We sell bench automation from a catalogue to small assembly shops, laboratories and technical colleges. They want a light four-axis SCARA robot arm that picks small parts from a bench, carries them across, presses them home and screws lids on. Two people must be able to lift it onto the bench, and the owner's own technician must be able to service it.

The controller stands in its own cabinet and plugs in at the back of the base. Customers also need fifteen signal wires and two 4 mm air lines carried from the base to the outer arm, for their grippers. If power fails, the tool must stay at its height until somebody frees it with a button. No grease may fall on the work. The arm works indoors at 5 to 40 °C, and will be assessed with its controller to ISO 10218-1.

| Need | Target or limit |
|---|---|
| Yearly volume | 600 |
| Reach | 800 mm |
| Nearest working radius | 300 mm or less |
| Swing about the base | 230° or more |
| Lift stroke | 150 mm |
| Lowest point of bare tool end | within 20 mm of the bench |
| Payload | 2 kg rated, 5 kg at reduced acceleration |
| Pressing force | 100 N |
| Turning torque at tool | 4 N m steady, 12 N m peak |
| Top speeds, each axis alone | shoulder 375°/s, elbow 600°/s, lift 1,000 mm/s, tool 1,800°/s |
| Repeatability | ±0.1 mm |
| Mass | 30 kg or less |
| Base, without mating plugs | 200 mm wide, 250 mm behind the shoulder axis |
| Supply | 230 V; motors 800 W in all |
| Joint positions kept unpowered | one year |
| Bench fixing | four M10 on a 150 mm square |
| Gripper fit | 16 h7 shaft with a flat, 20 mm or more of grip |

## Design

**Reach, fold and height**

1. *Two equal links of 400 mm.* With the elbow at 142° the tool comes in to 2 × 400 × cos 71° = 260 mm. Links of 450 and 350 at the same angle reach only 277 mm.

2. *The forearm runs over the inner link, its underside 240 mm above the bench.* The shaft end hangs 101 mm lower and travels down another 138 mm, so it stops 1 mm above the bench.

3. *Load cases.* Stretched out with 2 kg, the arm's inertia is about 4.5 kg m² at the shoulder, of which the payload is 2 × 0.8² = 1.3. At the elbow it is about 0.8 kg m². With 5 kg at full reach, the shoulder bearing sees a tilting moment of about 95 N m: 39 from the payload, the rest from the arm.

**Shoulder and elbow without backlash**

4. *Strain-wave reducers.* A planetary gearbox with 3 arcminutes of play lets the tool move 0.0009 × 800 = 0.7 mm, where ±0.1 mm allows a band of 0.2. Each strain-wave unit also brings its own crossed-roller bearing, which carries the next link.

5. *Ratios from the speeds.* 375°/s is 62.5 rpm, and 80:1 makes that 5,000 rpm at the motor. 600°/s through 50:1 gives the same.
   - Shoulder: 400 W, 1.27 N m × 80 = 102 N m, held to 63 rated and 137 peak. 137 / 4.5 gives 30 rad/s², so full speed takes 0.22 s.
   - Elbow: 200 W, 0.64 × 50 = 32 N m, held to 25 and 56. 56 / 0.8 gives 70 rad/s².

6. *A flat unit at the elbow.* The shoulder's unit has a Ø107 flange, wider than the 97 mm link. The flat one is Ø85 and 34.6 long, and goes inside the 50 mm high forearm. Its motor stands on top.

**Lift and turn on one shaft**

7. *A ball screw and spline cut on the same 16 mm shaft.* A separate screw beside the shaft would need a carriage and a second column at the tip. The price is coupling: one turn of the tool also moves the shaft by its 16 mm lead, and the controller must cancel that with the lift motor.

8. *Both 100 W motors stand near the elbow, 67 and 111 mm from its axis.* At the tip their 1.4 kg would add 1.4 × 0.4² = 0.22 kg m² about the elbow, two thirds of what the 2 kg payload adds there. Belts inside the forearm bridge the distance.

9. *Lift drive, 36:44 teeth.* Thrust is 0.32 × 44/36 × 2π / 0.016 × 0.85 = 130 N. At 1,000 mm/s the motor runs at 4,580 rpm.

10. *Turn drive in two stages, 18:72 and 20:75, together 15:1.* One stage would need a 270-tooth pulley, 258 mm across. Steady torque is 0.32 × 15 × 0.9 = 4.3 N m. The 12 N m peak pulls 12 / 0.0358 = 335 N in the second belt, so that belt is 20 mm wide and bears 400 N. The first sees about 98 N, is 6 mm wide and bears 120 N.

11. *Both these motors have brakes.* With only the nut held, the shaft could screw itself down through it. Shoulder and elbow turn about upright axes and carry no weight, so they have none. The button on the deck opens both brakes. A loaded tool then sinks, so it must be held first; the deck needs a label that says so, which is not in the model yet. Fed from the mains alone the button would be dead in a power cut, when a hand may be caught under the tool, so the cabinet feeds it from a 24 V battery of 1.2 Ah, which it keeps charged.

12. *A bellows covers the greased shaft below the forearm.* Its lower ring rides on a sealed ball bearing, so it does not twist with the tool, and the seals are meant to hold the grease back. The shaft's grooves would lead grease out below the ring, so inside the sleeve they are filled with oil-resistant sealant. Breathing holes beside the bellows would drip on the work, so it breathes upward, past the nut's race and through twelve Ø3.5 holes in the forearm's floor. At full lift speed about 1 litre a second goes through their 115 mm², at 9 m/s.

**Links that are lengths of profile**

13. *Extruded 6063, sawn and milled.* The section is constant, so one die a link replaces a cored casting that would need the same seats machined. Walls are 8 mm in the inner link and 6 in the forearm. The outside is the same, so one end cap fits all four ends. For a closed box of this size, 100 N at the tip gives 100 × 800³ / (3 × 69,000 × 600,000) = 0.4 mm; the openings and the tilt of both reducer bearings add to it.

14. *Openings where hands and belts go.* Each reducer joint has a Ø62 hand hole under a flush lid. The forearm's roof is open over the belts.

**Base, end stops and the way for the cables**

15. *The shoulder motor hangs inside a Ø124 aluminium pedestal.* Ten M5 screws clamp top ring, reducer and steel seat to it.

16. *Cables go outside, in one Ø22 conduit.* The motor fills the shoulder axis, and the bundle is 16 mm thick. An outside conduit can also be changed without opening a grease room. It holds thirteen cables and tubes, and runs from a connector box behind the pedestal to a deck plate over the elbow, which carries the user socket, air unions, lamp and brake button.

17. *The box roof carries the shoulder's stop.* A Ø12 steel pin under the inner link, 107 mm out, meets 28 mm of NBR at 142°, and then a steel block. Peak torque presses with 137 / 0.107 = 1,280 N. About 8 mm below its seat in the link, that bends the pin to 60 MPa. A second pin, under the forearm, meets the inner link's flank at 151°.

18. *Four lithium cells keep the encoders alive.* 4 × 1.2 Ah / 0.4 mA = 12,000 h. They are changed one at a time, through a side hatch.

**Making, at 600 a year**

- Links, end caps and connector box: extruded 6063, sawn and milled.
- Pedestal, top ring, reducer seats, output disc, posts, collars and sleeve: turned. Nut pulleys and intermediate shaft: turned, then hobbed.
- Box roof, stop block, motor plates, panel, lids: laser-cut, then tapped or countersunk.
- Foot, bearing carrier, upper nut housing, deck plate: milled.
- Elbow housing and shaft cover: moulded in flame-retardant ABS, 2.5 and 2 mm thick.
- Buffer and bumpers: die-cut NBR.
- Bought: motors, reducers, screw-spline with nuts, belts, motor and idler pulleys, bearings, bellows, sockets, conduit fittings.

**Assembly and service**

1. Join foot and pedestal; lower in the shoulder motor with its seat and wave generator, then reducer and top ring.
2. Fit connector box, roof and stop; bolt on the inner link through its hand hole.
3. In the forearm, fit stop pin and spline nut. Lower the intermediate shaft, wide belt and large pulley as a set, because the 20 mm belt does not pass the 16 mm between that pulley and the roof.
4. Lay in the lift belt, lower the shaft with its screw nut, then hook in and tension the two belt motors.
5. Fit the elbow drive and the upper collar. Degrease the shaft's grooves where the sleeve will sit, fill them with sealant and push the sleeve on; fit lower collar and bellows. Bolt the forearm to the inner link from below.
6. Fit the harness's upper end, pass the elbow housing over the conduit's free end, then close the base end.
7. Set shoulder and elbow zero with 4 mm pins through the links.

For service the elbow housing slides back up the conduit, and the rear panel comes away on slack leads.

**Check against the brief**

- Volume 600: the processes above suit it, but capacity isn't shown; the machining and assembly hours a robot have to be worked out.
- Reach 800 mm, nearest radius 260 mm, swing 260°: met. Folded back, the tool can pass behind the base, so the controller is set with a keep-out zone round the plugs.
- Stroke 150 mm: met. Lowest point 1 mm above the bench: met. At the lower end stop, 2 mm further, the bare end would touch, and a long gripper gives up the bottom of the stroke.
- Payload 2 and 5 kg: to be tested, with the 95 N m tilting moment set against the reducer maker's rating. Shoulder and elbow at full speed together would ask an estimated 190 N m of the shoulder, so the controller slows combined moves.
- Pressing 100 N: met, 130 N.
- Tool torque: to be tested. Steady torque is 4.3 N m at an assumed 90% efficiency, and pressing 100 N at the same time can take 100 × 0.016 / 2π = 0.25 N m of it. The 12 N m peak is within the belts.
- Speeds: geared for; to be tested, since the larger motors must run at 5,000 rpm.
- Repeatability ±0.1 mm: to be tested.
- Mass: met, about 25 kg by estimate, or 12.5 kg for each of two people.
- Service by the owner's technician: not yet shown; one has to try changing belts, cells and harness.
- Base 175 mm wide, 219 mm to the rear: met.
- Supply: motors met, 400 + 200 + 100 + 100 = 800 W; the 230 V input is the cabinet's, to be tested with it.
- Positions kept: met by calculation, 12,000 h against 8,760.
- Bench fixing: met, four Ø11 holes for M10 on a 150 mm square. Gripper fit: met, 27 mm of 16 h7 shaft with a 20 mm flat; the spline grooves run on through it.
- Signals and air: met, fifteen wires and two 4 mm tubes; the harness's life in bending is to be tested. Height held by the two brakes: to be tested. Freed by a button: to be tested with the cabinet, mains on and off. Holding both brakes open for half an hour takes 2 × 0.3 A × 0.5 h = 0.3 Ah of the battery's 1.2. Grease: to be tested. The shaft's grooves are filled inside the sleeve, the lower ring's bearing is sealed, and the bellows breathes up into the forearm; the test covers all three, the bellows itself and the elbow's lip seal. 5 to 40 °C: to be tested.
- ISO 10218-1: missed, because neither the shoulder's stop nor the elbow's can halt a runaway; the rest is to be tested with the cabinet. A runaway shoulder carries ½ × 4.5 × 6.5² = 95 J, more than the buffer takes. A runaway elbow carries ½ × 0.8 × 10.5² = 44 J, and its pin has only a 2.5 mm polyurethane sleeve. The stops hold peak torque and a slow overrun; after a runaway the reducers need checking. Before release the shoulder's stop must be redesigned to halt the arm from full speed with 2 kg, motor still pushing, and be tested so; the elbow's needs a buffer and the same proof. Each buffer's travel has to be worked out, and the force that pin, link and reducer then bear. That may cost swing, of which 15° a side is to spare at the shoulder and 6° at the elbow.

The redesigned stops are not in the model yet, which still has the present ones.

design.py (build123d, millimetres) builds the pieces and their assembly, and ends with product, the parts list, where each made piece names the folder of its shop programs. Its other words: bodies: what moves as one, the first standing still; joins: how the copies of a body hold; joints: a tree, each at 0 in the pose drawn; stops: copies that meet at the end of a range; couples: gears, screws, belts and cables; cables: drawn only; order: each copy with the way it comes from, and how far; show: about six seconds of the product at work; stands: false if it is held, hung or bolted down; mounted: what a wall, door or bench holds; slings: cloth or cord fast to two bodies; carries: the load of its use; yearly: how many are made in a year; spec: the ratings, loads, sizes and flows of such a product; drives: what moves each axis; tools: tool points with their payload; unit: two parts of one bought reducer or screw. Part 1 of 4:

FILE: design.py
"""Four-axis SCARA robot, 800 mm reach, 150 mm stroke, 2 kg rated and 5 kg greatest payload."""

import math
from functools import cache
from typing import NamedTuple

from build123d import *


UP, DOWN, PLUS_X, MINUS_X, PLUS_Y, MINUS_Y = (0, 0, 1), (0, 0, -1), (1, 0, 0), (-1, 0, 0), (0, 1, 0), (0, -1, 0)
ON_BASE = (Align.CENTER, Align.CENTER, Align.MIN)
UNDER_TOP = (Align.CENTER, Align.CENTER, Align.MAX)
PITCH = {3: 0.5, 4: 0.7, 5: 0.8, 6: 1, 8: 1.25}
CLEAR = {3: 3.4, 4: 4.5, 5: 5.5, 6: 6.6, 8: 9, 10: 11}
DRILL_POINT = 0.3  # height of a drill's cone, in diameters
SLIP, SPIGOT_PLAY, PRESS, LEAD_IN = 0.04, 0.08, 0.03, 0.5  # play of a pilot and of a large spigot, interference of a press fit, chamfer at each seat
DOWELLED_PLAY = 0.12  # of the inner link's two pilots, each of which goes in together with a dowel
K5, M7, H7_SHAFT = 0.006, 0.01, 0.01  # interference of a ball bearing on its shaft and in its seat; how far an h7 shaft is under size


class Turned(NamedTuple):
    """A stepped round piece about z: steps are (diameter, up to z)."""
    start: float
    outside: list
    bore: list = []
    chamfer: float = LEAD_IN


class Holes(NamedTuple):
    """Like holes: their mouths and the way the drill goes. head is a counterbore (diameter, depth), sink a countersink's diameter."""
    at: list
    way: tuple
    d: float
    depth: float
    kind: str = "drill"
    blind: bool = False
    head: tuple = ()
    sink: float = 0
    pitch: float = 0


class Recess(NamedTuple):
    """A milled opening with round corners, sunk from the face at z the way given."""
    x: float
    y: float
    length: float
    width: float
    r: float
    z: float
    way: tuple
    depth: float
    through: bool = False
    seat: bool = False  # a pilot goes into it, past a lead-in


class Motor(NamedTuple):
    side: float
    length: float
    brake: float
    pilot: float
    circle: float
    screws: int
    shaft: float
    shaft_length: float


class Reducer(NamedTuple):
    """A strain-wave unit, measured from its output face toward the motor."""
    ratio: int
    boss: float
    boss_height: float
    hub: float
    case: float
    flange: float
    length: float
    pilot: float
    cup: float
    motor_gap: float
    circle: float
    count: int
    screw: int
    out_circle: float
    out_screw: int
    o_ring: float
    out_pilot: float


class Socket(NamedTuple):
    """A flanged bayonet socket: its contacts ring by ring, and the square of its screws."""
    contacts: tuple
    barrel: float
    flange: float
    screws: float


def tapped(at, way, d, depth, blind=False, pitch=0):
    return Holes(at, way, d, depth, "tap", blind, pitch=pitch or PITCH[d])


def circle_of(diameter, count, z, first=0.0, x=0.0):
    turns = [math.radians(first + 360 * k / count) for k in range(count)]
    return [(x + diameter / 2 * math.cos(t), diameter / 2 * math.sin(t), z) for t in turns]


def polar(r, angle):
    """So far from the shoulder's axis, and so many degrees from straight behind it."""
    return r * math.sin(math.radians(angle)), r * math.cos(math.radians(angle))


def corners(half_x, half_y, z, x=0.0):
    return [(x + i * half_x, j * half_y, z) for i, j in ((1, 1), (-1, 1), (-1, -1), (1, -1))]


def round_recess(x, d, z, way, depth, through=False, seat=False):
    return Recess(x, 0, d, d, d / 2, z, way, depth, through, seat)


# ---------------------------------------------------------------- axes
LINK_LENGTH = 400
J1_POSE, J2_POSE = 60, -120  # from straight ahead, which is -y
J1_RANGE, J2_RANGE, J4_RANGE = 130, 142, 360
STROKE, STROKE_ABOVE, OVERRUN, SCREW_LEAD = 150, 12, 2, 16  # the bumpers stand one overrun beyond each end of the stroke
J3_ENDS = (STROKE_ABOVE - STROKE - OVERRUN, STROKE_ABOVE + OVERRUN)
INNER_Z, LINK_GAP = 184, 6

# ---------------------------------------------------------------- bought drives
MOTOR_400W = Motor(60, 72, 0, 50, 70, 4, 14, 30)  # IEC-style 60 mm servo flange
MOTOR_200W = MOTOR_400W._replace(length=54)
MOTOR_100W = Motor(40, 58, 25, 30, 46, 2, 8, 25)  # 40 mm servo flange, with brake
MOTOR_FLANGE_T, MOTOR_PILOT_H, ENCODER_LENGTH = {60: 7.5, 40: 5}, {60: 3, 40: 2.5}, 19
SHAFT_SHOULDER, SHAFT_FLAT, END_SHIELD, ROTOR_BEARING_W = 5, 0.5, 11, 7
KEY_SIDE, KEY_LENGTH, KEY_Z, KEY_SUNK = 5, 20, 18, 3  # DIN 6885 A
SOCKET_SIZES, SOCKET_H, PLUG_SIZE = {"power": (11, 4.5), "brake": (5, 8.5), "encoder": (8, 6.5)}, 3, (14, 12, 7)  # no plug goes onto a socket of another kind
SIZE_25 = Reducer(80, 72, 12.5, 23, 86, 107, 46, 85, 62.5, 16, 96, 10, 5, 42, 8, 70, 20)  # CSF-25-2UH and its like
FLAT_25 = Reducer(50, 58, 0.5, 16, 85, 85, 34.6, 73, 62.5, 16.4, 79, 18, 3, 42, 8, 65, 24)  # CSD-25-2UH and its like, whose plain case goes inside the forearm
REDUCER_FLANGE_T, REDUCER_PILOT_H, OUTPUT_SCREWS, OUTPUT_THREAD, OUTPUT_SUNK, OUTPUT_PILOT_H, ROLLER_HALF = 10, 3, 8, 14, 3, 5, 3.5
PIN_D, SHORT_PIN, LONG_PIN, PIN_OUT, OUTPUT_PIN_CIRCLE = 4, 10, 18, 5, 50  # both units are ordered with a keyed cam and a dowel hole in the output
O_RING_CORD, O_RING_ROOM, O_RING_WIDTH = 1.5, 1.15, 1.9  # squeezed by 23%
CAM_HUB_D, CAM_END = 24, MOTOR_400W.shaft_length + 0.5
CAM_WASHER = Turned(0, [(20, 3)], [(CLEAR[5], 3)], 0.3)

# ---------------------------------------------------------------- base
FOOT_SIDE, FOOT_T, FOOT_CORNER, FOOT_BOLTS = 175, 11, 5, 150  # four M10 on a square
PEDESTAL_D, PEDESTAL_TOP, TOP_RING_T, SEAM = 124, 181, 12, 0.4
PEDESTAL_BORE, STACK_D, FOOT_SPIGOT, FOOT_CIRCLE, DOWEL_D = 86, 108, 100, 110, 6
J1_OUTPUT_Z = INNER_Z + OUTPUT_SUNK
J1_INPUT_Z = J1_OUTPUT_Z - SIZE_25.length
J1_MOTOR_Z = J1_INPUT_Z - SIZE_25.motor_gap
J1_FIRST_SCREW, TOP_RING_LID = 18, 6
# Zero: with the arm straight ahead, a 4 mm setting pin passes through the inner link into the top ring, and another through the inner link into the forearm.
# J4 is zeroed with the tool's flat square to the forearm, and J3 with a gauge from the forearm's underside to the shaft's end.
ZERO_X, ZERO_ACCESS = 58, 6
FOOT_RECESS = round_recess(0, FOOT_SPIGOT, FOOT_T, DOWN, 2, seat=True)
FOOT_HOLES = {"table": Holes(corners(FOOT_BOLTS / 2, FOOT_BOLTS / 2, FOOT_T), DOWN, CLEAR[10], FOOT_T),
              "dowel": Holes(circle_of(FOOT_BOLTS, 2, FOOT_T) + circle_of(FOOT_CIRCLE, 1, FOOT_T, -90), DOWN, DOWEL_D, FOOT_T, "ream"),
              "pedestal": Holes(circle_of(FOOT_CIRCLE, 6, 0), UP, CLEAR[6], FOOT_T, head=(11, 6.5))}
PEDESTAL = Turned(FOOT_T - 1.8, [(FOOT_SPIGOT - SPIGOT_PLAY, FOOT_T), (PEDESTAL_D, PEDESTAL_TOP - TOP_RING_T)],
                  [(PEDESTAL_BORE, J1_MOTOR_Z), (STACK_D, PEDESTAL_TOP - TOP_RING_T)])
# The connector box is an upright length of extruded tube behind the pedestal, with a steel roof, a rear panel and a side hatch
BOX_HALF, BOX_FRONT, BOX_REAR, BOX_Z, BOX_WALL, BOX_CORNER, BOX_BOSS, BOX_PORT = 45, 62.5, 186, (26, 161), 6, 4, 15, 8
PAD_Y, PAD_HALF, PAD_TOP, PAD_ROOM, BOX_SCREW_X, BOX_SCREW_Z = 56, 29.5, 115, 0.2, 19, (48, 104)
BOX_INSIDE_Y, BOX_WINDOW, BOX_WINDOW_Z = BOX_FRONT + BOX_WALL, (17, 46, 7), 59
BOX_MIDDLE_Y, BOX_MIDDLE_Z, BOX_ROOF_T, BOX_FLOOR_T = (BOX_FRONT + BOX_REAR) / 2, sum(BOX_Z) / 2, 10, 3
BOX_PORTS = [(s * (BOX_HALF - BOX_PORT), y) for y in (BOX_FRONT + BOX_PORT, BOX_REAR - BOX_PORT) for s in (1, -1)]
BOX_TOP, CONDUIT_Y, ROOF_SHELF = BOX_Z[1] + BOX_ROOF_T, 165, (64, 76, 124)  # the shelf lies under the buffer: half width, from and to
WINDOW_H, WINDOW_R, PANEL_WINDOW, HATCH_WINDOW, PLATE_H, PLATE_SCREW_AT = 107, 7, 58, 76, 131, (24, 60)  # panel and hatch have one height and one set of screws
PANEL_W, PANEL_T, HATCH_W, HATCH_T = 84, 4, 88, 5
# J1's end stop: the pin meets 28 mm of buffer at 142 degrees, and behind that a steel block. The inner link would reach the conduit only at 158 degrees, with the pin in the block
STOP_T, BLOCK_Y, BLOCK_ANGLE, BLOCK_SCREWS, BLOCK_CORNER = 12, (90, 116), 18, 20, 2
BUFFER_R, BUFFER_ANGLE, BUFFER_BAND, BUFFER_STRETCH = (95, 118), 33, 12, 0.3
FITTING_THREAD, FITTING_PITCH, FITTING_D, FITTING_H, FITTING_BORE, CONDUIT_D = 25, 1.5, 28, 20, 20, 22
BUNDLE_D, RIM, CORE = 16, 5.8, 1.8  # nine cables and tubes lie round four thin ones, on these radii
BOARD_SIZE, BOARD_T, BOARD_SCREWS, BOARD_UP, STANDOFF_H = (64, 44), 1.6, (28, 18), 26, 6
BOARD_CORNER, BOARD_HOLE, CELL_PLUGS, BACKUP_PLUG = 2, 3.2, [(x, -13) for x in (-16.5, -5.5, 5.5, 16.5)], (0, 15)
CELL_D, CELL_LENGTH, CELL_PITCH = 14.5, 25, 18  # 1/2 AA
RACK_SIZE, RACK_DOWN, RACK_SCREW, CELL_PLAY, CELL_PLUG_HOLE = (54, 38, 29), 27, 22, 0.8, 9
# Heavy-duty connector size 6B, as Han 24 DD: flange, screws, cut-out
POWER_FLANGE, POWER_SCREWS, POWER_CUT, POWER_AT = (80, 43.4, 4), (35, 16), (48, 35), (0, -30)
ENCODER_SOCKET, ENCODER_AT = Socket((16, 8, 2), 25.4, 31, 24.6), (12, 12)  # MIL-DTL-26482, shell 16
D_SUB_FLANGE, D_SUB_BODY, D_SUB_CUT, D_SUB_SCREWS, D_SUB_AT = (30.8, 12.5), (19.3, 10.7), (20, 11.4), 12.5, (-18, 12)  # shell E of IEC 60807, 15 pins high density
UNION_THREAD, UNION_AT, EARTH_AT, BOX_EARTH_Z = 10, [(7.5, 42), (-7.5, 42)], [(22, 42), (-22, 42)], 70
PEDESTAL_HOLES = {"foot": tapped(circle_of(FOOT_CIRCLE, 6, FOOT_T), UP, 6, 14, True),
                  "dowel": Holes(circle_of(FOOT_CIRCLE, 1, FOOT_T, -90), UP, DOWEL_D - PRESS, 8, "ream", True),
                  "stack": tapped(circle_of(SIZE_25.circle, SIZE_25.count, J1_MOTOR_Z, J1_FIRST_SCREW), DOWN, 5, 12, True),
                  "ring dowel": Holes([(0, -ZERO_X, PEDESTAL_TOP - TOP_RING_T)], DOWN, PIN_D - PRESS, SHORT_PIN - PIN_OUT + 1, "ream", True),
                  "box": tapped([(s * BOX_SCREW_X, PAD_Y, z) for z in BOX_SCREW_Z for s in (1, -1)], MINUS_Y, 8, 20)}
J1_SEAT = Turned(J1_MOTOR_Z, [(STACK_D - SPIGOT_PLAY, J1_INPUT_Z)],
                 [(MOTOR_400W.pilot + 2 * O_RING_WIDTH, J1_MOTOR_Z + O_RING_ROOM), (MOTOR_400W.pilot, J1_INPUT_Z - REDUCER_PILOT_H - O_RING_ROOM),
                  (SIZE_25.o_ring + 2 * O_RING_WIDTH, J1_INPUT_Z - REDUCER_PILOT_H - 0.2), (SIZE_25.pilot, J1_INPUT_Z)])
J1_SEAT_HOLES = {"stack": Holes(circle_of(SIZE_25.circle, SIZE_25.count, J1_MOTOR_Z, J1_FIRST_SCREW), UP, CLEAR[5], SIZE_25.motor_gap),
                 "motor": tapped(circle_of(MOTOR_400W.circle, 4, J1_MOTOR_Z, 45), UP, 4, 7, True)}
TOP_RING = Turned(J1_INPUT_Z + REDUCER_FLANGE_T, [(STACK_D - SPIGOT_PLAY, PEDESTAL_TOP - TOP_RING_T + SEAM), (PEDESTAL_D, PEDESTAL_TOP)],
                  [(SIZE_25.case + 0.5, PEDESTAL_TOP - TOP_RING_LID), (SIZE_25.boss + 1, PEDESTAL_TOP)])
TOP_RING_HOLES = {"stack": Holes(circle_of(SIZE_25.circle, SIZE_25.count, PEDESTAL_TOP, J1_FIRST_SCREW), DOWN, CLEAR[5], PEDESTAL_TOP - TOP_RING.start, head=(9, 5.5)),
                  "dowel and zero": Holes([(0, -ZERO_X, PEDESTAL_TOP)], DOWN, PIN_D, TOP_RING_T - SEAM, "ream")}
BOX_HOLES = {"pedestal": Holes([(x, PAD_Y, z) for x, _, z in PEDESTAL_HOLES["box"].at], PLUS_Y, CLEAR[8], BOX_INSIDE_Y - PAD_Y),
             "earth": tapped([(-BOX_SCREW_X, PAD_Y, BOX_EARTH_Z)], PLUS_Y, 4, BOX_INSIDE_Y - PAD_Y),
             "panel": tapped([(x, BOX_REAR, BOX_MIDDLE_Z + z) for x, z, _ in corners(*PLATE_SCREW_AT, 0)], MINUS_Y, 4, BOX_WALL),
             "room for the power socket's screws": Holes([(x, BOX_REAR, BOX_MIDDLE_Z + POWER_AT[1] + z) for x, z, _ in corners(*POWER_SCREWS, 0)], MINUS_Y, CLEAR[5], 1, blind=True),
             "hatch": tapped([(BOX_HALF, BOX_MIDDLE_Y + y, BOX_MIDDLE_Z + z) for y, z, _ in corners(*PLATE_SCREW_AT, 0)], MINUS_X, 4, BOX_WALL),
             "roof": tapped([(x, y, BOX_Z[1]) for x, y in BOX_PORTS], DOWN, 8, 17, True),
             "floor": tapped([(x, y, BOX_Z[0]) for x, y in BOX_PORTS], UP, 4, 9, True)}
BLOCK_HOLES = {"roof": tapped([(k * BLOCK_SCREWS, sum(BLOCK_Y) / 2, 0) for k in (-1, 0, 1)], UP, 8, STOP_T)}
BOX_ROOF_HOLES = {"box": Holes([(x, y, 0) for x, y in BOX_PORTS], UP, CLEAR[8], BOX_ROOF_T),
                  "block": Holes(BLOCK_HOLES["roof"].at, UP, CLEAR[8], BOX_ROOF_T),
                  "conduit": tapped([(0, CONDUIT_Y, 0)], UP, FITTING_THREAD, BOX_ROOF_T, pitch=FITTING_PITCH)}
BOX_FLOOR_HOLES = {"box": Holes([(x, y, 0) for x, y in BOX_PORTS], UP, CLEAR[4], BOX_FLOOR_T)}
RACK_HOLES = {"cell": Holes(corners(CELL_PITCH / 2, CELL_PITCH / 2, RACK_SIZE[2]), DOWN, CELL_PLUG_HOLE, RACK_SIZE[2], head=(CELL_D + 0.5, CELL_LENGTH + CELL_PLAY)),
              "hatch": tapped(circle_of(2 * RACK_SCREW, 2, RACK_SIZE[2]), DOWN, 4, 13, True)}
HATCH_HOLES = {"box": Holes(corners(*PLATE_SCREW_AT, HATCH_T), DOWN, CLEAR[4], HATCH_T),
               "rack": Holes([(s * RACK_SCREW, -RACK_DOWN, HATCH_T) for s in (1, -1)], DOWN, CLEAR[4], HATCH_T),
               "board": tapped([(x, BOARD_UP + y, 0) for x, y, _ in corners(*BOARD_SCREWS, 0)], UP, 3, HATCH_T)}
PANEL_HOLES = {"box": Holes(corners(*PLATE_SCREW_AT, PANEL_T), DOWN, CLEAR[4], PANEL_T),
               "power screw": tapped([(POWER_AT[0] + x, POWER_AT[1] + y, PANEL_T) for x, y, _ in corners(*POWER_SCREWS, 0)], DOWN, 4, PANEL_T),
               "encoder socket": Holes([(*ENCODER_AT, PANEL_T)], DOWN, ENCODER_SOCKET.barrel + 0.6, PANEL_T),
               "socket screw": tapped([(ENCODER_AT[0] + x, ENCODER_AT[1] + y, PANEL_T) for x, y, _ in corners(ENCODER_SOCKET.screws / 2, ENCODER_SOCKET.screws / 2, 0)], DOWN, 3, PANEL_T),
               "user screw": tapped([(D_SUB_AT[0], D_SUB_AT[1] + s * D_SUB_SCREWS, PANEL_T) for s in (1, -1)], DOWN, 3, PANEL_T),
               "union": tapped([(x, y, PANEL_T) for x, y in UNION_AT], DOWN, UNION_THREAD, PANEL_T, pitch=1),
               "earth": tapped([(x, y, PANEL_T) for x, y in EARTH_AT], DOWN, 4, PANEL_T)}

# ---------------------------------------------------------------- links: x from the link's own axis, z from its underside
LINK_H, LINK_FLAT, LINK_BULGE = 50, 90, 3.5
INNER_WALL, LINK_WALL, CAVITY_CHAMFER = 8, 6, 5.5  # of the inner link and of the forearm
ROOF = LINK_H - LINK_WALL
CAP_EDGE, CAP_CROWN, CAP_SCREW_Y, CAP_SCREW_INSET, CAP_SCREW_TOP = 3, 5, 40, 5, 3.2
INNER_ENDS, FORE_ENDS = (-59, LINK_LENGTH + 64), (-67, LINK_LENGTH + 42)
SUNK_HEAD = 2.24  # ISO 10642 head, in diameters
CAP_HOLES = {"link": Holes(corners(CAP_SCREW_Y, LINK_H / 2 - CAP_SCREW_INSET, CAP_CROWN), DOWN, CLEAR[3], CAP_CROWN, sink=3 * SUNK_HEAD + 2 * (CAP_CROWN - CAP_SCREW_TOP))}
LID_SIZE, LID_CORNER, LID_T, LID_SCREWS, HAND_HOLE, LID_PLAY = (96, 80), 7, 3, (42, 34), 62, 0.6
LID_HOLES = {"link": Holes(corners(*LID_SCREWS, LID_T), DOWN, CLEAR[3], LID_T, sink=3 * SUNK_HEAD)}
CLAMP_RING_T, CLAMP_RING = 3, (58, 22)


def output_screws(z, way, depth, x=0.0):
    """Clearance holes on the bolt circle that both reducers' outputs have."""
    return Holes(circle_of(SIZE_25.out_circle, OUTPUT_SCREWS, z, x=x), way, CLEAR[SIZE_25.out_screw], depth)


def output_dowel(z, way, depth, d=PIN_D, x=0.0, side=1):
    return Holes(circle_of(OUTPUT_PIN_CIRCLE, 1, z, side * 180 / OUTPUT_SCREWS, x), way, d, depth, "ream")


CLAMP_HOLES = {"output": output_screws(CLAMP_RING_T, DOWN, CLAMP_RING_T)}
# Each stop pin stands through its link's floor on a flange inside, and wears a sleeve of amber polyurethane; z runs outward from the floor's inner face
J1_PIN_X, J2_PIN_X, STOP_SLEEVE_D, STOP_SLEEVE_H, STOP_PIN_D, STOP_STRETCH = 107, 116, 17, 13, 12, 0.4
STOP_FLANGE, STOP_FLANGE_T, STOP_CIRCLE = 40, 8, 30
STOP_PIN = Turned(-STOP_FLANGE_T, [(STOP_FLANGE, 0), (STOP_PIN_D - SLIP, LINK_WALL + STOP_SLEEVE_H)])
STOP_PIN_HOLES = {"link": tapped(circle_of(STOP_CIRCLE, 4, 0, 45), DOWN, 5, STOP_FLANGE_T)}


def stop_pin_holes(x, wall):
    return {"stop pin screw": Holes(circle_of(STOP_CIRCLE, 4, 0, 45, x), UP, CLEAR[5], wall, sink=5 * SUNK_HEAD)}


def cap_screw_holes(ends):
    spots = [(y, LINK_H / 2 + z) for y, z, _ in CAP_HOLES["link"].at]
    return {name: tapped([(x, y, z) for y, z in spots], way, 3, 8.5, True) for name, x, way in (("rear cap", ends[0], PLUS_X), ("front cap", ends[1], MINUS_X))}


def lid_recess(x, z, way):
    return Recess(x, 0, LID_SIZE[0] + LID_PLAY, LID_SIZE[1] + LID_PLAY, LID_CORNER, z, way, LID_T)


INNER_RECESSES = {"shoulder lid": lid_recess(0, LINK_H, DOWN),
                  "shoulder hand hole": round_recess(0, HAND_HOLE, LINK_H, DOWN, INNER_WALL, True),
                  "J2 output seat": round_recess(LINK_LENGTH, FLAT_25.out_pilot, LINK_H, DOWN, INNER_WALL, True, True),
                  "elbow lid": lid_recess(LINK_LENGTH, 0, UP),
                  "elbow hand hole": round_recess(LINK_LENGTH, HAND_HOLE, 0, UP, INNER_WALL, True),
                  "J1 output seat": round_recess(0, SIZE_25.boss - SLIP + DOWELLED_PLAY, 0, UP, OUTPUT_SUNK, seat=True),
                  "sleeve recess": round_recess(J1_PIN_X, STOP_SLEEVE_D + 0.5, 0, UP, INNER_WALL - LINK_WALL),
                  "stop pin seat": round_recess(J1_PIN_X, STOP_PIN_D, INNER_WALL - LINK_WALL, UP, LINK_WALL, True)}
INNER_HOLES = {"J1 output": output_screws(OUTPUT_SUNK, UP, INNER_WALL - OUTPUT_SUNK),
               "J2 output": output_screws(LINK_H, DOWN, INNER_WALL, LINK_LENGTH),
               "J1 dowel": output_dowel(OUTPUT_SUNK, UP, INNER_WALL - OUTPUT_SUNK, PIN_D - PRESS, side=-1),
               "J2 dowel": output_dowel(LINK_H, DOWN, INNER_WALL, PIN_D - PRESS, LINK_LENGTH),
               "J1 zero": Holes([(ZERO_X, 0, 0)], UP, PIN_D, INNER_WALL, "ream"),
               "J1 zero access": Holes([(ZERO_X, 0, LINK_H)], DOWN, ZERO_ACCESS, INNER_WALL),
               "J2 zero": Holes([(LINK_LENGTH + ZERO_X, 0, LINK_H)], DOWN, PIN_D, INNER_WALL, "ream"),
               "J2 zero access": Holes([(LINK_LENGTH + ZERO_X, 0, 0)], UP, ZERO_ACCESS, INNER_WALL),
               "shoulder lid": tapped(corners(*LID_SCREWS, LINK_H - LID_T), DOWN, 3, INNER_WALL - LID_T + 1.5),
               "elbow lid": tapped(corners(*LID_SCREWS, LID_T, LINK_LENGTH), UP, 3, INNER_WALL - LID_T + 1.5),
               **stop_pin_holes(J1_PIN_X, INNER_WALL), **cap_screw_holes(INNER_ENDS)}

# ---------------------------------------------------------------- elbow drive
J2_DISC_D, J2_DISC_T = 72, 5  # the dark disc between the links; its two spigots centre the output on the inner link
J2_DISC = Turned(1 - INNER_WALL, [(FLAT_25.out_pilot - DOWELLED_PLAY, 0), (J2_DISC_D, J2_DISC_T), (FLAT_25.out_pilot - SLIP, J2_DISC_T + OUTPUT_PILOT_H - 0.5)])
J2_DISC_HOLES = {"output": output_screws(J2_DISC_T, DOWN, J2_DISC_T), "dowel": output_dowel(J2_DISC_T, DOWN, J2_DISC_T)}
J2_OUTPUT_Z = J2_DISC_T - LINK_GAP
J2_INPUT_Z, J2_SEAT_Z, J2_SPIGOT = J2_OUTPUT_Z + FLAT_25.length, ROOF + 0.5, 58
J2_SEAT = Turned(J2_INPUT_Z, [(FLAT_25.case - 0.5, J2_SEAT_Z), (J2_SPIGOT - SLIP, LINK_H - 0.3)],
                 [(FLAT_25.pilot, J2_INPUT_Z + REDUCER_PILOT_H + 0.2), (FLAT_25.o_ring + 2 * O_RING_WIDTH, J2_INPUT_Z + REDUCER_PILOT_H + O_RING_ROOM),
                  (MOTOR_200W.pilot, LINK_H - O_RING_ROOM), (MOTOR_200W.pilot + 2 * O_RING_WIDTH, LINK_H - 0.3)], 0.3)
J2_SEAT_HOLES = {"stack": Holes(circle_of(FLAT_25.circle, FLAT_25.count, J2_INPUT_Z), UP, CLEAR[3], J2_SEAT_Z - J2_INPUT_Z)}

# ---------------------------------------------------------------- belt drives in the forearm
# 3GT belts bear 20 N a mm of width. J4's peak pulls 335 N in its second belt (20 wide) and 98 N in its first (6 wide), and J3's peak 36 N in the lift belt (6 wide).
BELT_PITCH, BELT_BACK, PITCH_LINE, BELT_PLAY = 3, 1.2, 0.38, 0.5
BELT_WAY = 3  # beside the idler pulley's flanges, where the belts, 2.4 thick over their teeth, are laid in
MODULE, GROOVE_DEPTH, GROOVE_R, GROOVE_FLANK, TOOTH_TIP_R = BELT_PITCH / math.pi, 1.2, 0.8, 14, 0.3  # the 3GT groove: round bottom, leaning flanks, round tips
LIFT_TEETH, FIRST_TEETH, SECOND_TEETH = (36, 44), (18, 72), (20, 75)
LIFT_BELT, FIRST_BELT, SECOND_BELT = 786, 537, 330
LIFT_Z, FIRST_Z, SECOND_Z = (29.5, 36.5), (38.5, 45.5), (7, 28)  # the three levels of teeth
RING_T, RING_RISE = 1, 2  # a pulley's flange: thickness, and height over the tips


def tip_diameter(teeth):
    return round(MODULE * teeth - 2 * PITCH_LINE, 2)


def centre_distance(belt, teeth):
    free = belt - BELT_PITCH * sum(teeth) / 2
    return round((free + math.sqrt(free ** 2 - 2 * (MODULE * (teeth[1] - teeth[0])) ** 2)) / 4, 1)


def flange_diameter(teeth):
    return math.floor(tip_diameter(teeth) + 2 * RING_RISE + 0.6)


J3_MOTOR_X = LINK_LENGTH - centre_distance(LIFT_BELT, LIFT_TEETH)
IDLER_X = LINK_LENGTH - centre_distance(SECOND_BELT, SECOND_TEETH)
J4_MOTOR_X = IDLER_X - centre_distance(FIRST_BELT, FIRST_TEETH)
PLATE_T, PLATE_X, PLATE_HALF, PLATE_EAR_X, PLATE_EAR_HALF, PLATE_CORNER = 4, (-21.5, 20.5), 21.5, 5, 32.5, 2
PLATE_SLOTS, PLATE_SLOT_Y, PLATE_TRAVEL = (-14, -2.5), 26.5, 4
PLATE_SCREWS = [(x, s * PLATE_SLOT_Y) for x in PLATE_SLOTS for s in (1, -1)]
PLATE_RECESSES = {"motor pilot": round_recess(0, MOTOR_100W.pilot, PLATE_T, DOWN, PLATE_T, True, True)}
PLATE_HOLES = {"motor": tapped(circle_of(MOTOR_100W.circle, 2, PLATE_T, -45), DOWN, 4, PLATE_T)}
MOTOR_Z = LINK_H + PLATE_T
JACK_Y, JACK_TURN, JACK_GAP, JACK_Z, JACK_SHANK, JACK_SCREW = 26, 25, 7, 2.5, 5, 10  # the tension screw slants outward, so that its key passes the next motor
JACK_TIP = Pos(PLATE_EAR_X, JACK_Y) * Rot(0, 0, JACK_TURN)
JACK = JACK_TIP * Pos(JACK_GAP, 0)
JACK_POST = Turned(-5.5, [(JACK_SHANK + PRESS, 0), (8, 6)], [], 0.3)
JACK_HOLES = {"screw": tapped([(4, 0, JACK_Z)], MINUS_X, 3, 8)}
J3_HUB, J4_HUB, HUB_LENGTH, IDLER_D = 18, 13.5, 7.5, 10


def stock_pulley(teeth, level, bore, hub=0, way=0):
    """A catalogue pulley with both flanges, and its hub above (1) or below (-1)."""
    low, high, flange = level[0] - RING_T, level[1] + RING_T, flange_diameter(teeth)
    steps = [(hub, low)] * (way < 0) + [(flange, level[0]), (tip_diameter(teeth), level[1]), (flange, high)] + [(hub, high + HUB_LENGTH)] * (way > 0)
    return Turned(low - HUB_LENGTH * (way < 0), steps, [(bore, steps[-1][1])], 0.3)


def hub_screws(d, bore, z, thread):
    return {"on the flat": tapped([(d / 2, 0, z)], MINUS_X, thread, (d - bore) / 2 + 1), "square to it": tapped([(0, d / 2, z)], MINUS_Y, thread, (d - bore) / 2 + 1)}


J3_PULLEY, J4_PULLEY = stock_pulley(LIFT_TEETH[0], LIFT_Z, MOTOR_100W.shaft, J3_HUB, 1), stock_pulley(FIRST_TEETH[0], FIRST_Z, MOTOR_100W.shaft, J4_HUB, -1)
J3_PULLEY_HOLES, J4_PULLEY_HOLES = hub_screws(J3_HUB, MOTOR_100W.shaft, LIFT_Z[1] + RING_T + HUB_LENGTH / 2, 3), hub_screws(J4_HUB, MOTOR_100W.shaft, FIRST_Z[0] - RING_T - HUB_LENGTH / 2, 3)
IDLER_PULLEY, IDLER_PULLEY_HOLES = stock_pulley(FIRST_TEETH[1], FIRST_Z, IDLER_D), hub_screws(tip_diameter(FIRST_TEETH[1]), IDLER_D, sum(FIRST_Z) / 2, 4)
BEARING_688, BEARING_6900, BEARING_6804 = (8, 16, 5, 10.6), (10, 22, 6, 13.8), (20, 32, 7, 23.8)  # bore, outside, width, over the inner ring
PINION_FLANGE_D, FLANGE_BOSS, FLANGE_BOSS_H = 21.5, 2.6, 0.4  # the pinion's flanges pass through the upper bearing's seat, and their bosses bear on the inner rings
LOWER_BEARING_Z, UPPER_BEARING_Z = SECOND_Z[0] - RING_T - FLANGE_BOSS_H - BEARING_688[2], SECOND_Z[1] + RING_T + FLANGE_BOSS_H
LOWER_FLANGE, UPPER_FLANGE = (Turned(0, [(PINION_FLANGE_D, RING_T), (bore + FLANGE_BOSS, RING_T + FLANGE_BOSS_H)], [(bore + SLIP, RING_T + FLANGE_BOSS_H)], 0.1) for bore in (BEARING_688[0], BEARING_6900[0]))
IDLER_FLAT = (FIRST_Z[0] - RING_T, FIRST_Z[1] + RING_T)
IDLER_SHAFT = Turned(LOWER_BEARING_Z + 0.2, [(BEARING_688[0] + K5, SECOND_Z[0]), (tip_diameter(SECOND_TEETH[0]), SECOND_Z[1]), (BEARING_6900[0] + K5, UPPER_BEARING_Z + BEARING_6900[2]), (IDLER_D - SLIP, IDLER_FLAT[1])], [], 0.3)
# One carrier holds both bearings, whose seats are bored in line. Its pillar stands inside the belts' loops, so that they go on over it.
# It slides in a guide in the forearm's floor, is drawn back by its tension screw, and is clamped by four screws from below.
CARRIER_X, CARRIER_W, CARRIER_CORNER, CARRIER_FILLET, CARRIER_CUP, CARRIER_TRAVEL = (-32, 47), 28, 6, 3.5, 22, 6
CARRIER_Z = (LOWER_BEARING_Z - 1.1, 2.5, LOWER_BEARING_Z + BEARING_688[2], 14, UPPER_BEARING_Z, UPPER_BEARING_Z + BEARING_6900[2])  # cup, sole, foot, heel, arm, top
CARRIER_GAP, CARRIER_SCREWS, PULL_Z = (-14, 23), [(x, s * 8) for x in (-23, 35) for s in (1, -1)], 10
CARRIER_RECESSES = {"upper seat": round_recess(0, BEARING_6900[1] - M7, CARRIER_Z[5], DOWN, BEARING_6900[2], True, True),
                    "lower seat": round_recess(0, BEARING_688[1], CARRIER_Z[2], DOWN, BEARING_688[2], seat=True),
                    "relief": round_recess(0, 13, LOWER_BEARING_Z, DOWN, 0.4)}
CARRIER_HOLES = {"heel": tapped([(x, y, CARRIER_Z[1]) for x, y in CARRIER_SCREWS[:2]], UP, 4, CARRIER_Z[3] - CARRIER_Z[1]),
                 "pillar": tapped([(x, y, CARRIER_Z[1]) for x, y in CARRIER_SCREWS[2:]], UP, 4, 10, True),
                 "tension": tapped([(CARRIER_X[0], 0, PULL_Z)], PLUS_X, 4, CARRIER_GAP[0] - CARRIER_X[0]),
                 "retainer": tapped([(BEARING_6900[1] / 2 + 2.2, 0, CARRIER_Z[5])], DOWN, 3, BEARING_6900[2])}
PULL_POST_X, PULL_POST_D, PULL_SHANK, PULL_SEAT = IDLER_X - 46, 12, 8, 1.5
PULL_POST = Turned(0.5, [(PULL_SHANK + PRESS, LINK_WALL), (PULL_POST_D, PULL_Z + 5)], [], 0.3)
PULL_HOLES = {"screw": Holes([(-PULL_POST_D / 2, 0, PULL_Z)], PLUS_X, CLEAR[4], PULL_POST_D, head=(7.5, PULL_SEAT))}

# ---------------------------------------------------------------- screw-spline and bellows: z from the forearm's underside
QUILL_D, QUILL_BORE, QUILL_END, QUILL_LENGTH, SPLINE_R, SPLINE_GROOVES, TOOL_FLAT = 16, 11, -101, 400, 1, 4, 20  # tool end 16 h7 with a flat
# Rotary nuts of the 1616 size, as THK BNS1616A
RACE_D, RACE_FLANGE, RACE_FLANGE_T, RACE_LONG, RACE_CIRCLE, RACE_ROWS, NUT_SCREWS = 48, 64, 6, 15, 56, (-10, 1), 6
NUT_D, NUT_STUB, SPLINE_NUT_TAIL, SPLINE_NUT_LENGTH, SPLINE_NUT_CIRCLE, SCREW_NUT_D, SCREW_NUT_LENGTH, SCREW_NUT_CIRCLE = 36, 10, 31, 50, 30, 32, 40, 25
SPLINE_RACE_Z, PULLEY_BORE, PULLEY_PILOT = LINK_WALL - 0.4, 17, 2.5
SPLINE_NUT_Z = (SPLINE_RACE_Z + RACE_FLANGE_T + NUT_STUB - SPLINE_NUT_LENGTH, SPLINE_RACE_Z + RACE_FLANGE_T + NUT_STUB)
SCREW_NUT_Z = (LIFT_Z[1] + 0.5, LIFT_Z[1] + 0.5 + SCREW_NUT_LENGTH)
SCREW_RACE_Z = SCREW_NUT_Z[0] + NUT_STUB + RACE_FLANGE_T
LIFT_PULLEY = Turned(LIFT_Z[0], [(tip_diameter(LIFT_TEETH[1]), LIFT_Z[1]), (37, SCREW_NUT_Z[0] + PULLEY_PILOT)], [(PULLEY_BORE, SCREW_NUT_Z[0]), (SCREW_NUT_D, SCREW_NUT_Z[0] + PULLEY_PILOT)], 0.3)
LIFT_PULLEY_HOLES = {"nut": Holes(circle_of(SCREW_NUT_CIRCLE, NUT_SCREWS, LIFT_Z[0]), UP, CLEAR[4], SCREW_NUT_Z[0] - LIFT_Z[0])}
LIFT_FLANGE_HOLES = {"nut": Holes(circle_of(SCREW_NUT_CIRCLE, NUT_SCREWS, 0), UP, CLEAR[4], RING_T)}  # the nut's screws clamp the flange under the pulley
BELL, DISH, WEB_Z = (RACE_FLANGE + 1, 14.5), 50, SPLINE_NUT_Z[1] + 3.8  # the wheel's hollows clear the race's screws below it and the lift pulley's above
ROLL_PULLEY = Turned(SECOND_Z[0], [(tip_diameter(SECOND_TEETH[1]), SECOND_Z[1])], [BELL, (NUT_D, SPLINE_NUT_Z[1]), (PULLEY_BORE, WEB_Z), (DISH, SECOND_Z[1])], 0.3)
ROLL_PULLEY_HOLES = {"nut": Holes(circle_of(SPLINE_NUT_CIRCLE, NUT_SCREWS, WEB_Z), DOWN, CLEAR[4], WEB_Z - SPLINE_NUT_Z[1], sink=4 * SUNK_HEAD)}
# The upper housing floats on the roof, and is screwed down once the shaft has been run through its stroke and has centred it
UPPER_SIZE, UPPER_CORNER, UPPER_SCREWS, UPPER_TOP, NUT_OPENING = (59, 64), 7, (24, 26.5), SCREW_RACE_Z + 6, RACE_FLANGE + 1
UPPER_GAPS = (36, 30)  # between its four feet
UPPER_RECESSES = {"flange room": round_recess(0, NUT_OPENING, LINK_H, UP, SCREW_RACE_Z - LINK_H),
                  "gap along": Recess(0, 0, UPPER_SIZE[0] + 18, UPPER_GAPS[0], 8.5, LINK_H, UP, SCREW_RACE_Z - LINK_H),
                  "gap across": Recess(0, 0, UPPER_GAPS[1], UPPER_SIZE[1] + 18, 8.5, LINK_H, UP, SCREW_RACE_Z - LINK_H),
                  "race seat": round_recess(0, RACE_D, SCREW_RACE_Z, UP, UPPER_TOP - SCREW_RACE_Z, True, True)}
UPPER_HOLES = {"race": tapped(circle_of(RACE_CIRCLE, NUT_SCREWS, UPPER_TOP, 30), DOWN, 4, UPPER_TOP - SCREW_RACE_Z),
               "forearm": Holes(corners(*UPPER_SCREWS, UPPER_TOP), DOWN, CLEAR[4], UPPER_TOP - LINK_H)}
NECK_D, BELLOWS_D, BELLOWS_ROOT, BELLOWS_Z, CUFF_LENGTH, CUFF_T, FOLDS, FOLD_T = 36, 46, 34, (-54, -21.5), 9.5, 1.2, 20, 0.5
BAND_W, BAND_T, CUFF_STRETCH, LOWER_FLANGE_T, LOWER_CIRCLE, LOWER_STEP, LOWER_FLANGE_D, LOWER_SCREWS = 8, 0.7, 0.4, 3, 77, 54, 84, 4
VENT_Z, VENT_CIRCLE, VENT_D, VENTS, VENT_ROOM = SPLINE_RACE_Z - RACE_LONG - 1, 67, 3.5, 12, (71, 1.5)  # the bellows breathes past the nut and its race, into a shallow room and up through these holes in the forearm's floor, 1 litre a second at about 9 m/s
LOWER_HOUSING = Turned(BELLOWS_Z[1], [(NECK_D, BELLOWS_Z[1] + CUFF_LENGTH + 0.3), (LOWER_STEP, -LOWER_FLANGE_T), (LOWER_FLANGE_D, 0)], [(SPLINE_NUT_TAIL + 2, VENT_Z), (LOWER_STEP - 3, -VENT_ROOM[1]), (VENT_ROOM[0], 0)], 0.3)
LOWER_HOLES = {"forearm": Holes(circle_of(LOWER_CIRCLE, LOWER_SCREWS, -LOWER_FLANGE_T, 30), UP, CLEAR[3], LOWER_FLANGE_T)}
BUMPER_D, BUMPER_BORE, BUMPER_T = 23, 16.5, 3
THRUST_WASHER = (30, 16.2, 1.5)  # its PTFE face meets the turning screw nut, so that the upper bumper cannot lock on it
COLLAR_D, COLLAR_H, COLLAR_SLIT, COLLAR_SCREW_X, COLLAR_SEAT, LOWER_COLLAR_Z = 30, 9, 1.6, 11.3, 3.5, -74
COLLAR = Turned(0, [(COLLAR_D, COLLAR_H)], [(QUILL_D, COLLAR_H)], 0.3)
COLLAR_NOTCH = 6  # seat of the screw's head
COLLAR_HOLES = {"head": Holes([(COLLAR_SCREW_X, -COLLAR_SEAT, COLLAR_H / 2)], PLUS_Y, CLEAR[3], COLLAR_SEAT),
                "thread": tapped([(COLLAR_SCREW_X, 0, COLLAR_H / 2)], PLUS_Y, 3, 11.5)}
THRUST_Z = SCREW_NUT_Z[1] - J3_ENDS[0]
UPPER_COLLAR_Z = THRUST_Z + THRUST_WASHER[2] + BUMPER_T
SWIVEL_Z, SLEEVE_TOP, SLEEVE_HEAD = -62, SPLINE_NUT_Z[0] - J3_ENDS[1] - BUMPER_T, 23.5
SLEEVE = Turned(LOWER_COLLAR_Z + COLLAR_H, [(BEARING_6804[0] + K5, SWIVEL_Z + BEARING_6804[2]), (SLEEVE_HEAD, SLEEVE_TOP)], [(QUILL_D, SLEEVE_TOP)], 0.3)
SLEEVE_SCREW_Z = SLEEVE_TOP - 4.5
SLEEVE_HOLES = {"first": tapped([(SLEEVE_HEAD / 2, 0, SLEEVE_SCREW_Z)], MINUS_X, 3, 4.5), "second": tapped([(0, SLEEVE_HEAD / 2, SLEEVE_SCREW_Z)], MINUS_Y, 3, 4.5)}
BELLOWS_RING = Turned(BELLOWS_Z[0] - CUFF_LENGTH, [(NECK_D, BELLOWS_Z[0])], [(28, SWIVEL_Z), (BEARING_6804[1] - M7, BELLOWS_Z[0])], 0.3)

# ---------------------------------------------------------------- covers
COVER_WALL, RIM_T, RIM_HALF, RIM_SCREW_Y, COVER_HOLE = 2.5, 2.5, 45, 41.5, 3.4
# Elbow housing, from the elbow axis and the forearm's roof. A row is a plane that falls toward the tip:
# height at the axis, fall a mm, nose, half widths at front, middle and rear, rear corner.
HOUSING_ROWS = [(0, 0, 150, 37.5, 37.5, 37, -40),  # seat
                (49, 0.08, 147.5, 36.6, 36.6, 36, -38.5),  # under the side step
                (55, 0.1, 147, 36.5, 36.4, 34, -36.5),  # over it
                (115, 0.24, 140, 35.5, 35, 32.5, -34),  # slanted crease
                (133, 0.09, 131, 23, 23, 22, -30)]  # shoulder, trimmed by the crown
HOUSING_RIM = (0, 0, 160, RIM_HALF, RIM_HALF, RIM_HALF, -44)
HOUSING_STEP_X, HOUSING_BULGE, HOUSING_CORNER, NOSE_BLEND, CROWN_BLEND, SMALL_BLEND = 55, 7, 6, 5.5, 5, 6
NOSE_PANEL, NOSE_STEP, NOSE_FACET = (3, 0.6), (7, 0.66), 17  # a raised panel runs up the nose between two facets: how far back each edge lies, and at what part of the width
CROWN = [(-60, 130), (60, 124), (160, 107)]
DECK_ROWS = [(115, 89, 24, -38), (133.5, 76, 19.5, -37)]  # height, nose, half width, tail
DECK_SIZE, DECK_X, DECK_LAP = (98, 33), 14.5, 0.8
HOUSING_SCREWS = [(x, s * RIM_SCREW_Y) for x in (-1, 52, 105) for s in (1, -1)] + [(151, 24), (151, -24)]
# Shaft cover, from the shaft's axis: height, front, rear, half width, corner radius.
TOWER_ROWS = [(8, 36.5, -28, 31, 20), (24, 30.3, -26.1, 27.5, 19), (45, 25.6, -24.4, 24.7, 17.9), (66, 23.3, -23.1, 23.1, 17), (88, 22, -22, 22, 16.4),  # flare
              (272, 15.6, -15.6, 15.6, 13.3)]  # top of the straight taper
TOWER_CAP, TOWER_CAP_TILT = (276.5, 11.9, -11.9, 11.9, 9.8), 7
TOWER_WALL, TOWER_BLEND, TOWER_RIM_T, RIM_DRAFT = 2, 3, 4, 1
PLINTH_ROWS = [(0, 0, 42, 33, 37, -33.5), (14.5, 0.02, 38.5, 31, 35.5, -32.5), (26, 0.18, 22, 16, 22, -19)]  # height, fall, nose, front corner, half width, rear
TOWER_RIM = (0, 0, 44.5, 35, RIM_HALF, -36.5)
TOWER_SCREWS = [(-20, RIM_SCREW_Y), (22, RIM_SCREW_Y), (22, -RIM_SCREW_Y), (-12, -RIM_SCREW_Y)]  # the last is set in, so that the cover goes on one way only
FLUTE_R, FLUTE_DEPTH, FLUTE_FROM = 3.5, 0.7, 150

# ---------------------------------------------------------------- deck on the elbow housing: x from the elbow's axis
# It stands on four posts: two on the roof, and two, under the conduit's fitting, on the J2 motor's flange.
FITTING_X, USER_X, UNION_X, UNION_Y, POST_X, POST_Y, PILOT_X, PILOT_Y, PILOT_THREAD = -19, 10, 26, 8, 36.5, 6.8, 49, 6.5, 8
EARTH_X, EARTH_Y = 37.5, 23
DECK_Z, DECK_T, YOKE_T, YOKE_X, YOKE_HALF, YOKE_CORNER = 113, 6, 5, (-35, -3), 29.5, 12.5
DECK_H = DECK_ROWS[-1][0] - COVER_WALL - 0.5 - DECK_Z
POST_D, POST_STUD, STUD_LENGTH, STUD_SUNK, REAR_POST_D, REAR_STUD_LENGTH, POST_FLAT, POST_FLAT_Z = 10, 5, 12, 5, 8, 20, 1, (88, 100)
DECK_POST, REAR_POST = Turned(0, [(POST_D, DECK_Z + DECK_H - DECK_T)]), Turned(0, [(REAR_POST_D, DECK_Z - MOTOR_FLANGE_T[MOTOR_200W.side])])
POST_HOLES, REAR_POST_HOLES = ({"deck": tapped([(0, 0, post.outside[0][1])], DOWN, 4, 9, True), "stud": tapped([(0, 0, 0)], UP, stud_d, 9.5, True)} for post, stud_d in ((DECK_POST, POST_STUD), (REAR_POST, 4)))
DECK_RECESSES = {"user socket": Recess(USER_X, 0, *D_SUB_CUT[::-1], 2.5, DECK_H, DOWN, DECK_T, True)}
DECK_HOLES = {"fitting": tapped([(FITTING_X, 0, DECK_H)], DOWN, FITTING_THREAD, DECK_H, pitch=FITTING_PITCH),
              "post": Holes([(POST_X, s * POST_Y, DECK_H) for s in (1, -1)], DOWN, CLEAR[4], DECK_T),
              "rear post": Holes(circle_of(MOTOR_200W.circle, 4, YOKE_T, 45)[1:3], DOWN, CLEAR[4], YOKE_T),
              "user screw": tapped([(USER_X, s * D_SUB_SCREWS, DECK_H) for s in (1, -1)], DOWN, 3, DECK_T),
              "union": tapped([(UNION_X, s * UNION_Y, DECK_H) for s in (1, -1)], DOWN, UNION_THREAD, DECK_T, pitch=1),
              "button and lamp": tapped([(PILOT_X, s * PILOT_Y, DECK_H) for s in (1, -1)], DOWN, PILOT_THREAD, DECK_T, pitch=0.75)}

# ---------------------------------------------------------------- the forearm's openings
# The roof is open from the J3 motor to the shaft, so that pulleys and belts go in from above; between the two white covers a flush belt cover closes it
BELT_COVER_X, BELT_COVER_W, BELT_COVER_T, BELT_COVER_SCREWS = (156, 366), 86, 2.5, [(x, s * 38.5) for x in (166, 214, 358) for s in (1, -1)]
BELT_COVER_HOLES = {"forearm": Holes([(x, y, BELT_COVER_T) for x, y in BELT_COVER_SCREWS], DOWN, CLEAR[3], BELT_COVER_T, sink=3 * SUNK_HEAD)}


def window(start, end, width, r, below=2):
    return Recess((start + end) / 2, 0, end - start, width, r, LINK_H, DOWN, LINK_WALL + below, True)

FORE_RECESSES = {"J2 spigot seat": round_recess(0, J2_SPIGOT, J2_SEAT_Z, UP, LINK_H - J2_SEAT_Z, True, True),
                 "belt cover": Recess(sum(BELT_COVER_X) / 2, 0, BELT_COVER_X[1] - BELT_COVER_X[0] + LID_PLAY, BELT_COVER_W + LID_PLAY, LID_CORNER, LINK_H, DOWN, BELT_COVER_T),
                 "motor window": window(J3_MOTOR_X - 21 - PLATE_TRAVEL / 2, 180, 40, 8.5),
                 "belt window": window(164, 250, 58, 12),
                 "idler window": window(222, IDLER_X + 43, flange_diameter(FIRST_TEETH[1]) + 2 * BELT_WAY, 12, below=3),
                 "lift belt window": window(IDLER_X + 25, LINK_LENGTH, 45, 8.5),
                 "nut opening": round_recess(LINK_LENGTH, NUT_OPENING, LINK_H, DOWN, LINK_WALL, True),
                 "J2 reducer seat": round_recess(0, FLAT_25.case, 0, UP, J2_SEAT_Z, seat=True),
                 "stop pin seat": round_recess(J2_PIN_X, STOP_PIN_D, 0, UP, LINK_WALL, True),
                 "spline race face": round_recess(LINK_LENGTH, NUT_OPENING - 0.4, LINK_WALL, DOWN, LINK_WALL - SPLINE_RACE_Z),
                 "spline nut seat": round_recess(LINK_LENGTH, RACE_D, SPLINE_RACE_Z, DOWN, SPLINE_RACE_Z, True, True),
                 "carrier guide": Recess(IDLER_X + sum(CARRIER_X) / 2, 0, CARRIER_X[1] - CARRIER_X[0] + CARRIER_TRAVEL + 2, CARRIER_W + 0.2, 8.5, LINK_WALL, DOWN, LINK_WALL - CARRIER_Z[1]),
                 "carrier slot": Recess(IDLER_X, 0, CARRIER_CUP + 0.6 + CARRIER_TRAVEL, CARRIER_CUP + 0.6, CARRIER_CUP / 2 + 0.3, 0, UP, CARRIER_Z[1], True),
                 **{f"carrier screw slot {k}": Recess(IDLER_X + x, y, CLEAR[4] + CARRIER_TRAVEL, CLEAR[4], CLEAR[4] / 2, 0, UP, CARRIER_Z[1], True) for k, (x, y) in enumerate(CARRIER_SCREWS, 1)}}
FORE_HOLES = {"J2 reducer": tapped(circle_of(FLAT_25.circle, FLAT_25.count, LINK_H), DOWN, 3, LINK_WALL),
              "J2 motor": tapped(circle_of(MOTOR_200W.circle, 4, LINK_H, 45), DOWN, 4, LINK_WALL),
              "deck post": tapped([(POST_X, s * POST_Y, LINK_H) for s in (1, -1)], DOWN, POST_STUD, LINK_WALL),
              "motor plate": tapped([(at + x, y, LINK_H) for at in (J3_MOTOR_X, J4_MOTOR_X) for x, y in PLATE_SCREWS], DOWN, 4, LINK_WALL),
              "jack post": Holes([(at + JACK.position.X, JACK.position.Y, LINK_H) for at in (J3_MOTOR_X, J4_MOTOR_X)], DOWN, JACK_SHANK, LINK_WALL, "ream"),
              "earth": tapped([(EARTH_X, EARTH_Y, LINK_H)], DOWN, 4, LINK_WALL),
              "housing side": tapped([(x, y, LINK_H) for x, y in HOUSING_SCREWS[:6]], DOWN, 3, 5, True),
              "housing nose": tapped([(x, y, LINK_H) for x, y in HOUSING_SCREWS[6:]], DOWN, 3, LINK_WALL),
              "belt cover": tapped([(x, y, LINK_H - BELT_COVER_T) for x, y in BELT_COVER_SCREWS], DOWN, 3, 7.5),
              "shaft cover": tapped([(LINK_LENGTH + x, y, LINK_H) for x, y in TOWER_SCREWS], DOWN, 3, 5, True),
              "upper housing": tapped(corners(*UPPER_SCREWS, LINK_H, LINK_LENGTH), DOWN, 4, LINK_WALL),
              "tension post": Holes([(PULL_POST_X, 0, 0)], UP, PULL_SHANK, LINK_WALL, "ream"),
              "J2 zero": Holes([(ZERO_X, 0, 0)], UP, PIN_D, LINK_WALL, "ream"),
              "spline race": tapped(circle_of(RACE_CIRCLE, NUT_SCREWS, 0, x=LINK_LENGTH), UP, 4, SPLINE_RACE_Z),
              "lower housing": tapped(circle_of(LOWER_CIRCLE, LOWER_SCREWS, 0, 30, LINK_LENGTH), UP, 3, LINK_WALL),
              "vent": Holes(circle_of(VENT_CIRCLE, VENTS, 0, 15, LINK_LENGTH), UP, VENT_D, LINK_WALL),
              **stop_pin_holes(J2_PIN_X, LINK_WALL), **cap_screw_holes(FORE_ENDS)}


# ---------------------------------------------------------------- features that many pieces share
def contour(piece, inner=False):
    """The outside or the bore of a turned piece as (radius, z), from its start to its end; standing corners are chamfered."""
    steps, sign = (piece.bore, 1) if inner else (piece.outside, -1)
    points, low = [], piece.start
    for k, (d, high) in enumerate(steps):
        ends = []
        for other in (k - 1, k + 1):
            rise = sign * (steps[other][0] - d) / 2 if 0 <= other < len(steps) else math.inf
            ends.append(min(piece.chamfer, 0.4 * rise, 0.4 * (high - low)) if rise > 0 else 0)
        points += [(d / 2 + sign * ends[0], low)] * bool(ends[0]) + [(d / 2, low + ends[0]), (d / 2, high - ends[1])] + [(d / 2 + sign * ends[1], high)] * bool(ends[1])
        low = high
    return points


def section_of(points):
    with BuildSketch(Plane.XZ) as section:
        Polygon(*points, align=None)
    return section.sketch


def half_section(piece):
    bore = contour(piece, True) or [(0, piece.start), (0, piece.outside[-1][1])]
    return section_of(contour(piece) + bore[::-1])


def mouths(holes, sunk=0.0):
    """A place at each hole, its z pointing out of the hole."""
    return [Plane(Vector(at) + Vector(holes.way) * sunk, z_dir=-Vector(holes.way)).location for at in holes.at]


def tap_drill(holes):
    return round(round((holes.d - holes.pitch) / 0.05) * 0.05, 2)


def pilot_depth(holes):
    """How deep the full diameter of a blind hole's drill goes."""
    return holes.depth + (3 * holes.pitch if holes.kind == "tap" else 1.5)


def drill(table):
    """Cuts a table of holes out of the part being built."""
    for holes in table.values():
        with Locations(*mouths(holes)):
            Cylinder(holes.d / 2, holes.depth, align=UNDER_TOP, mode=Mode.SUBTRACT)
            if holes.head:
                Cylinder(holes.head[0] / 2, holes.head[1], align=UNDER_TOP, mode=Mode.SUBTRACT)
            if holes.sink:
                Cone(holes.d / 2, holes.sink / 2, (holes.sink - holes.d) / 2, align=UNDER_TOP, mode=Mode.SUBTRACT)
        if holes.blind:
            pilot = tap_drill(holes) if holes.kind == "tap" else holes.d - 0.2 * (holes.kind == "ream")
            with Locations(*mouths(holes)):
                Cylinder(pilot / 2, pilot_depth(holes), align=UNDER_TOP, mode=Mode.SUBTRACT)
            with Locations(*mouths(holes, pilot_depth(holes))):
                Cone(0, pilot / 2, DRILL_POINT * pilot, align=UNDER_TOP, mode=Mode.SUBTRACT)


def lead_in(recess):
    return min(LEAD_IN, 0.3 * recess.depth)


def sink(table):
    """Cuts a table of recesses out of the part being built."""
    for recess in table.values():
        face = Plane((recess.x, recess.y, recess.z), x_dir=PLUS_X, z_dir=-Vector(recess.way))
        with BuildSketch(face) as shape:
            if recess.length == 2 * recess.r:
                Circle(recess.r)
            elif abs(recess.width - 2 * recess.r) < 1e-6:
                SlotOverall(recess.length, recess.width)
            else:
                RectangleRounded(recess.length, recess.width, recess.r)
        extrude(shape.sketch, -recess.depth, mode=Mode.SUBTRACT)
        if recess.seat:
            edge = lead_in(recess)
            with Locations(face):
                Cone(recess.r, recess.r + edge, edge, align=UNDER_TOP, mode=Mode.SUBTRACT)


def turned_piece(piece, holes={}):
    with BuildPart() as part:
        revolve(half_section(piece), Axis.Z)
        drill(holes)
    return part.part


def belt_groove(teeth):
    """One groove, on +x: each flank runs from the round bottom into the round tip of a tooth."""
    tip, lean = tip_diameter(teeth) / 2, math.radians(GROOVE_FLANK)
    bottom, along, across = Vector(tip - GROOVE_DEPTH + GROOVE_R, 0), Vector(math.cos(lean), math.sin(lean)), Vector(-math.sin(lean), math.cos(lean))
    beside, reach = bottom + across * (GROOVE_R + TOOTH_TIP_R), tip + 0.01 - TOOTH_TIP_R
    centre = beside + along * (math.sqrt(beside.dot(along) ** 2 + reach ** 2 - beside.length ** 2) - beside.dot(along))
    foot, shoulder, crest = bottom + across * GROOVE_R, centre - across * TOOTH_TIP_R, centre + centre.normalized() * TOOTH_TIP_R
    with BuildSketch() as groove:
        with BuildLine():
            Line(foot, shoulder)
            TangentArc(shoulder, crest, tangent=along)
            Polyline(crest, (tip + 1, crest.Y), (tip + 1, 0))
            mirror(about=Plane.XZ)
            ThreePointArc(foot, (tip - GROOVE_DEPTH, 0), (foot.X, -foot.Y))
        make_face()
    return groove.sketch
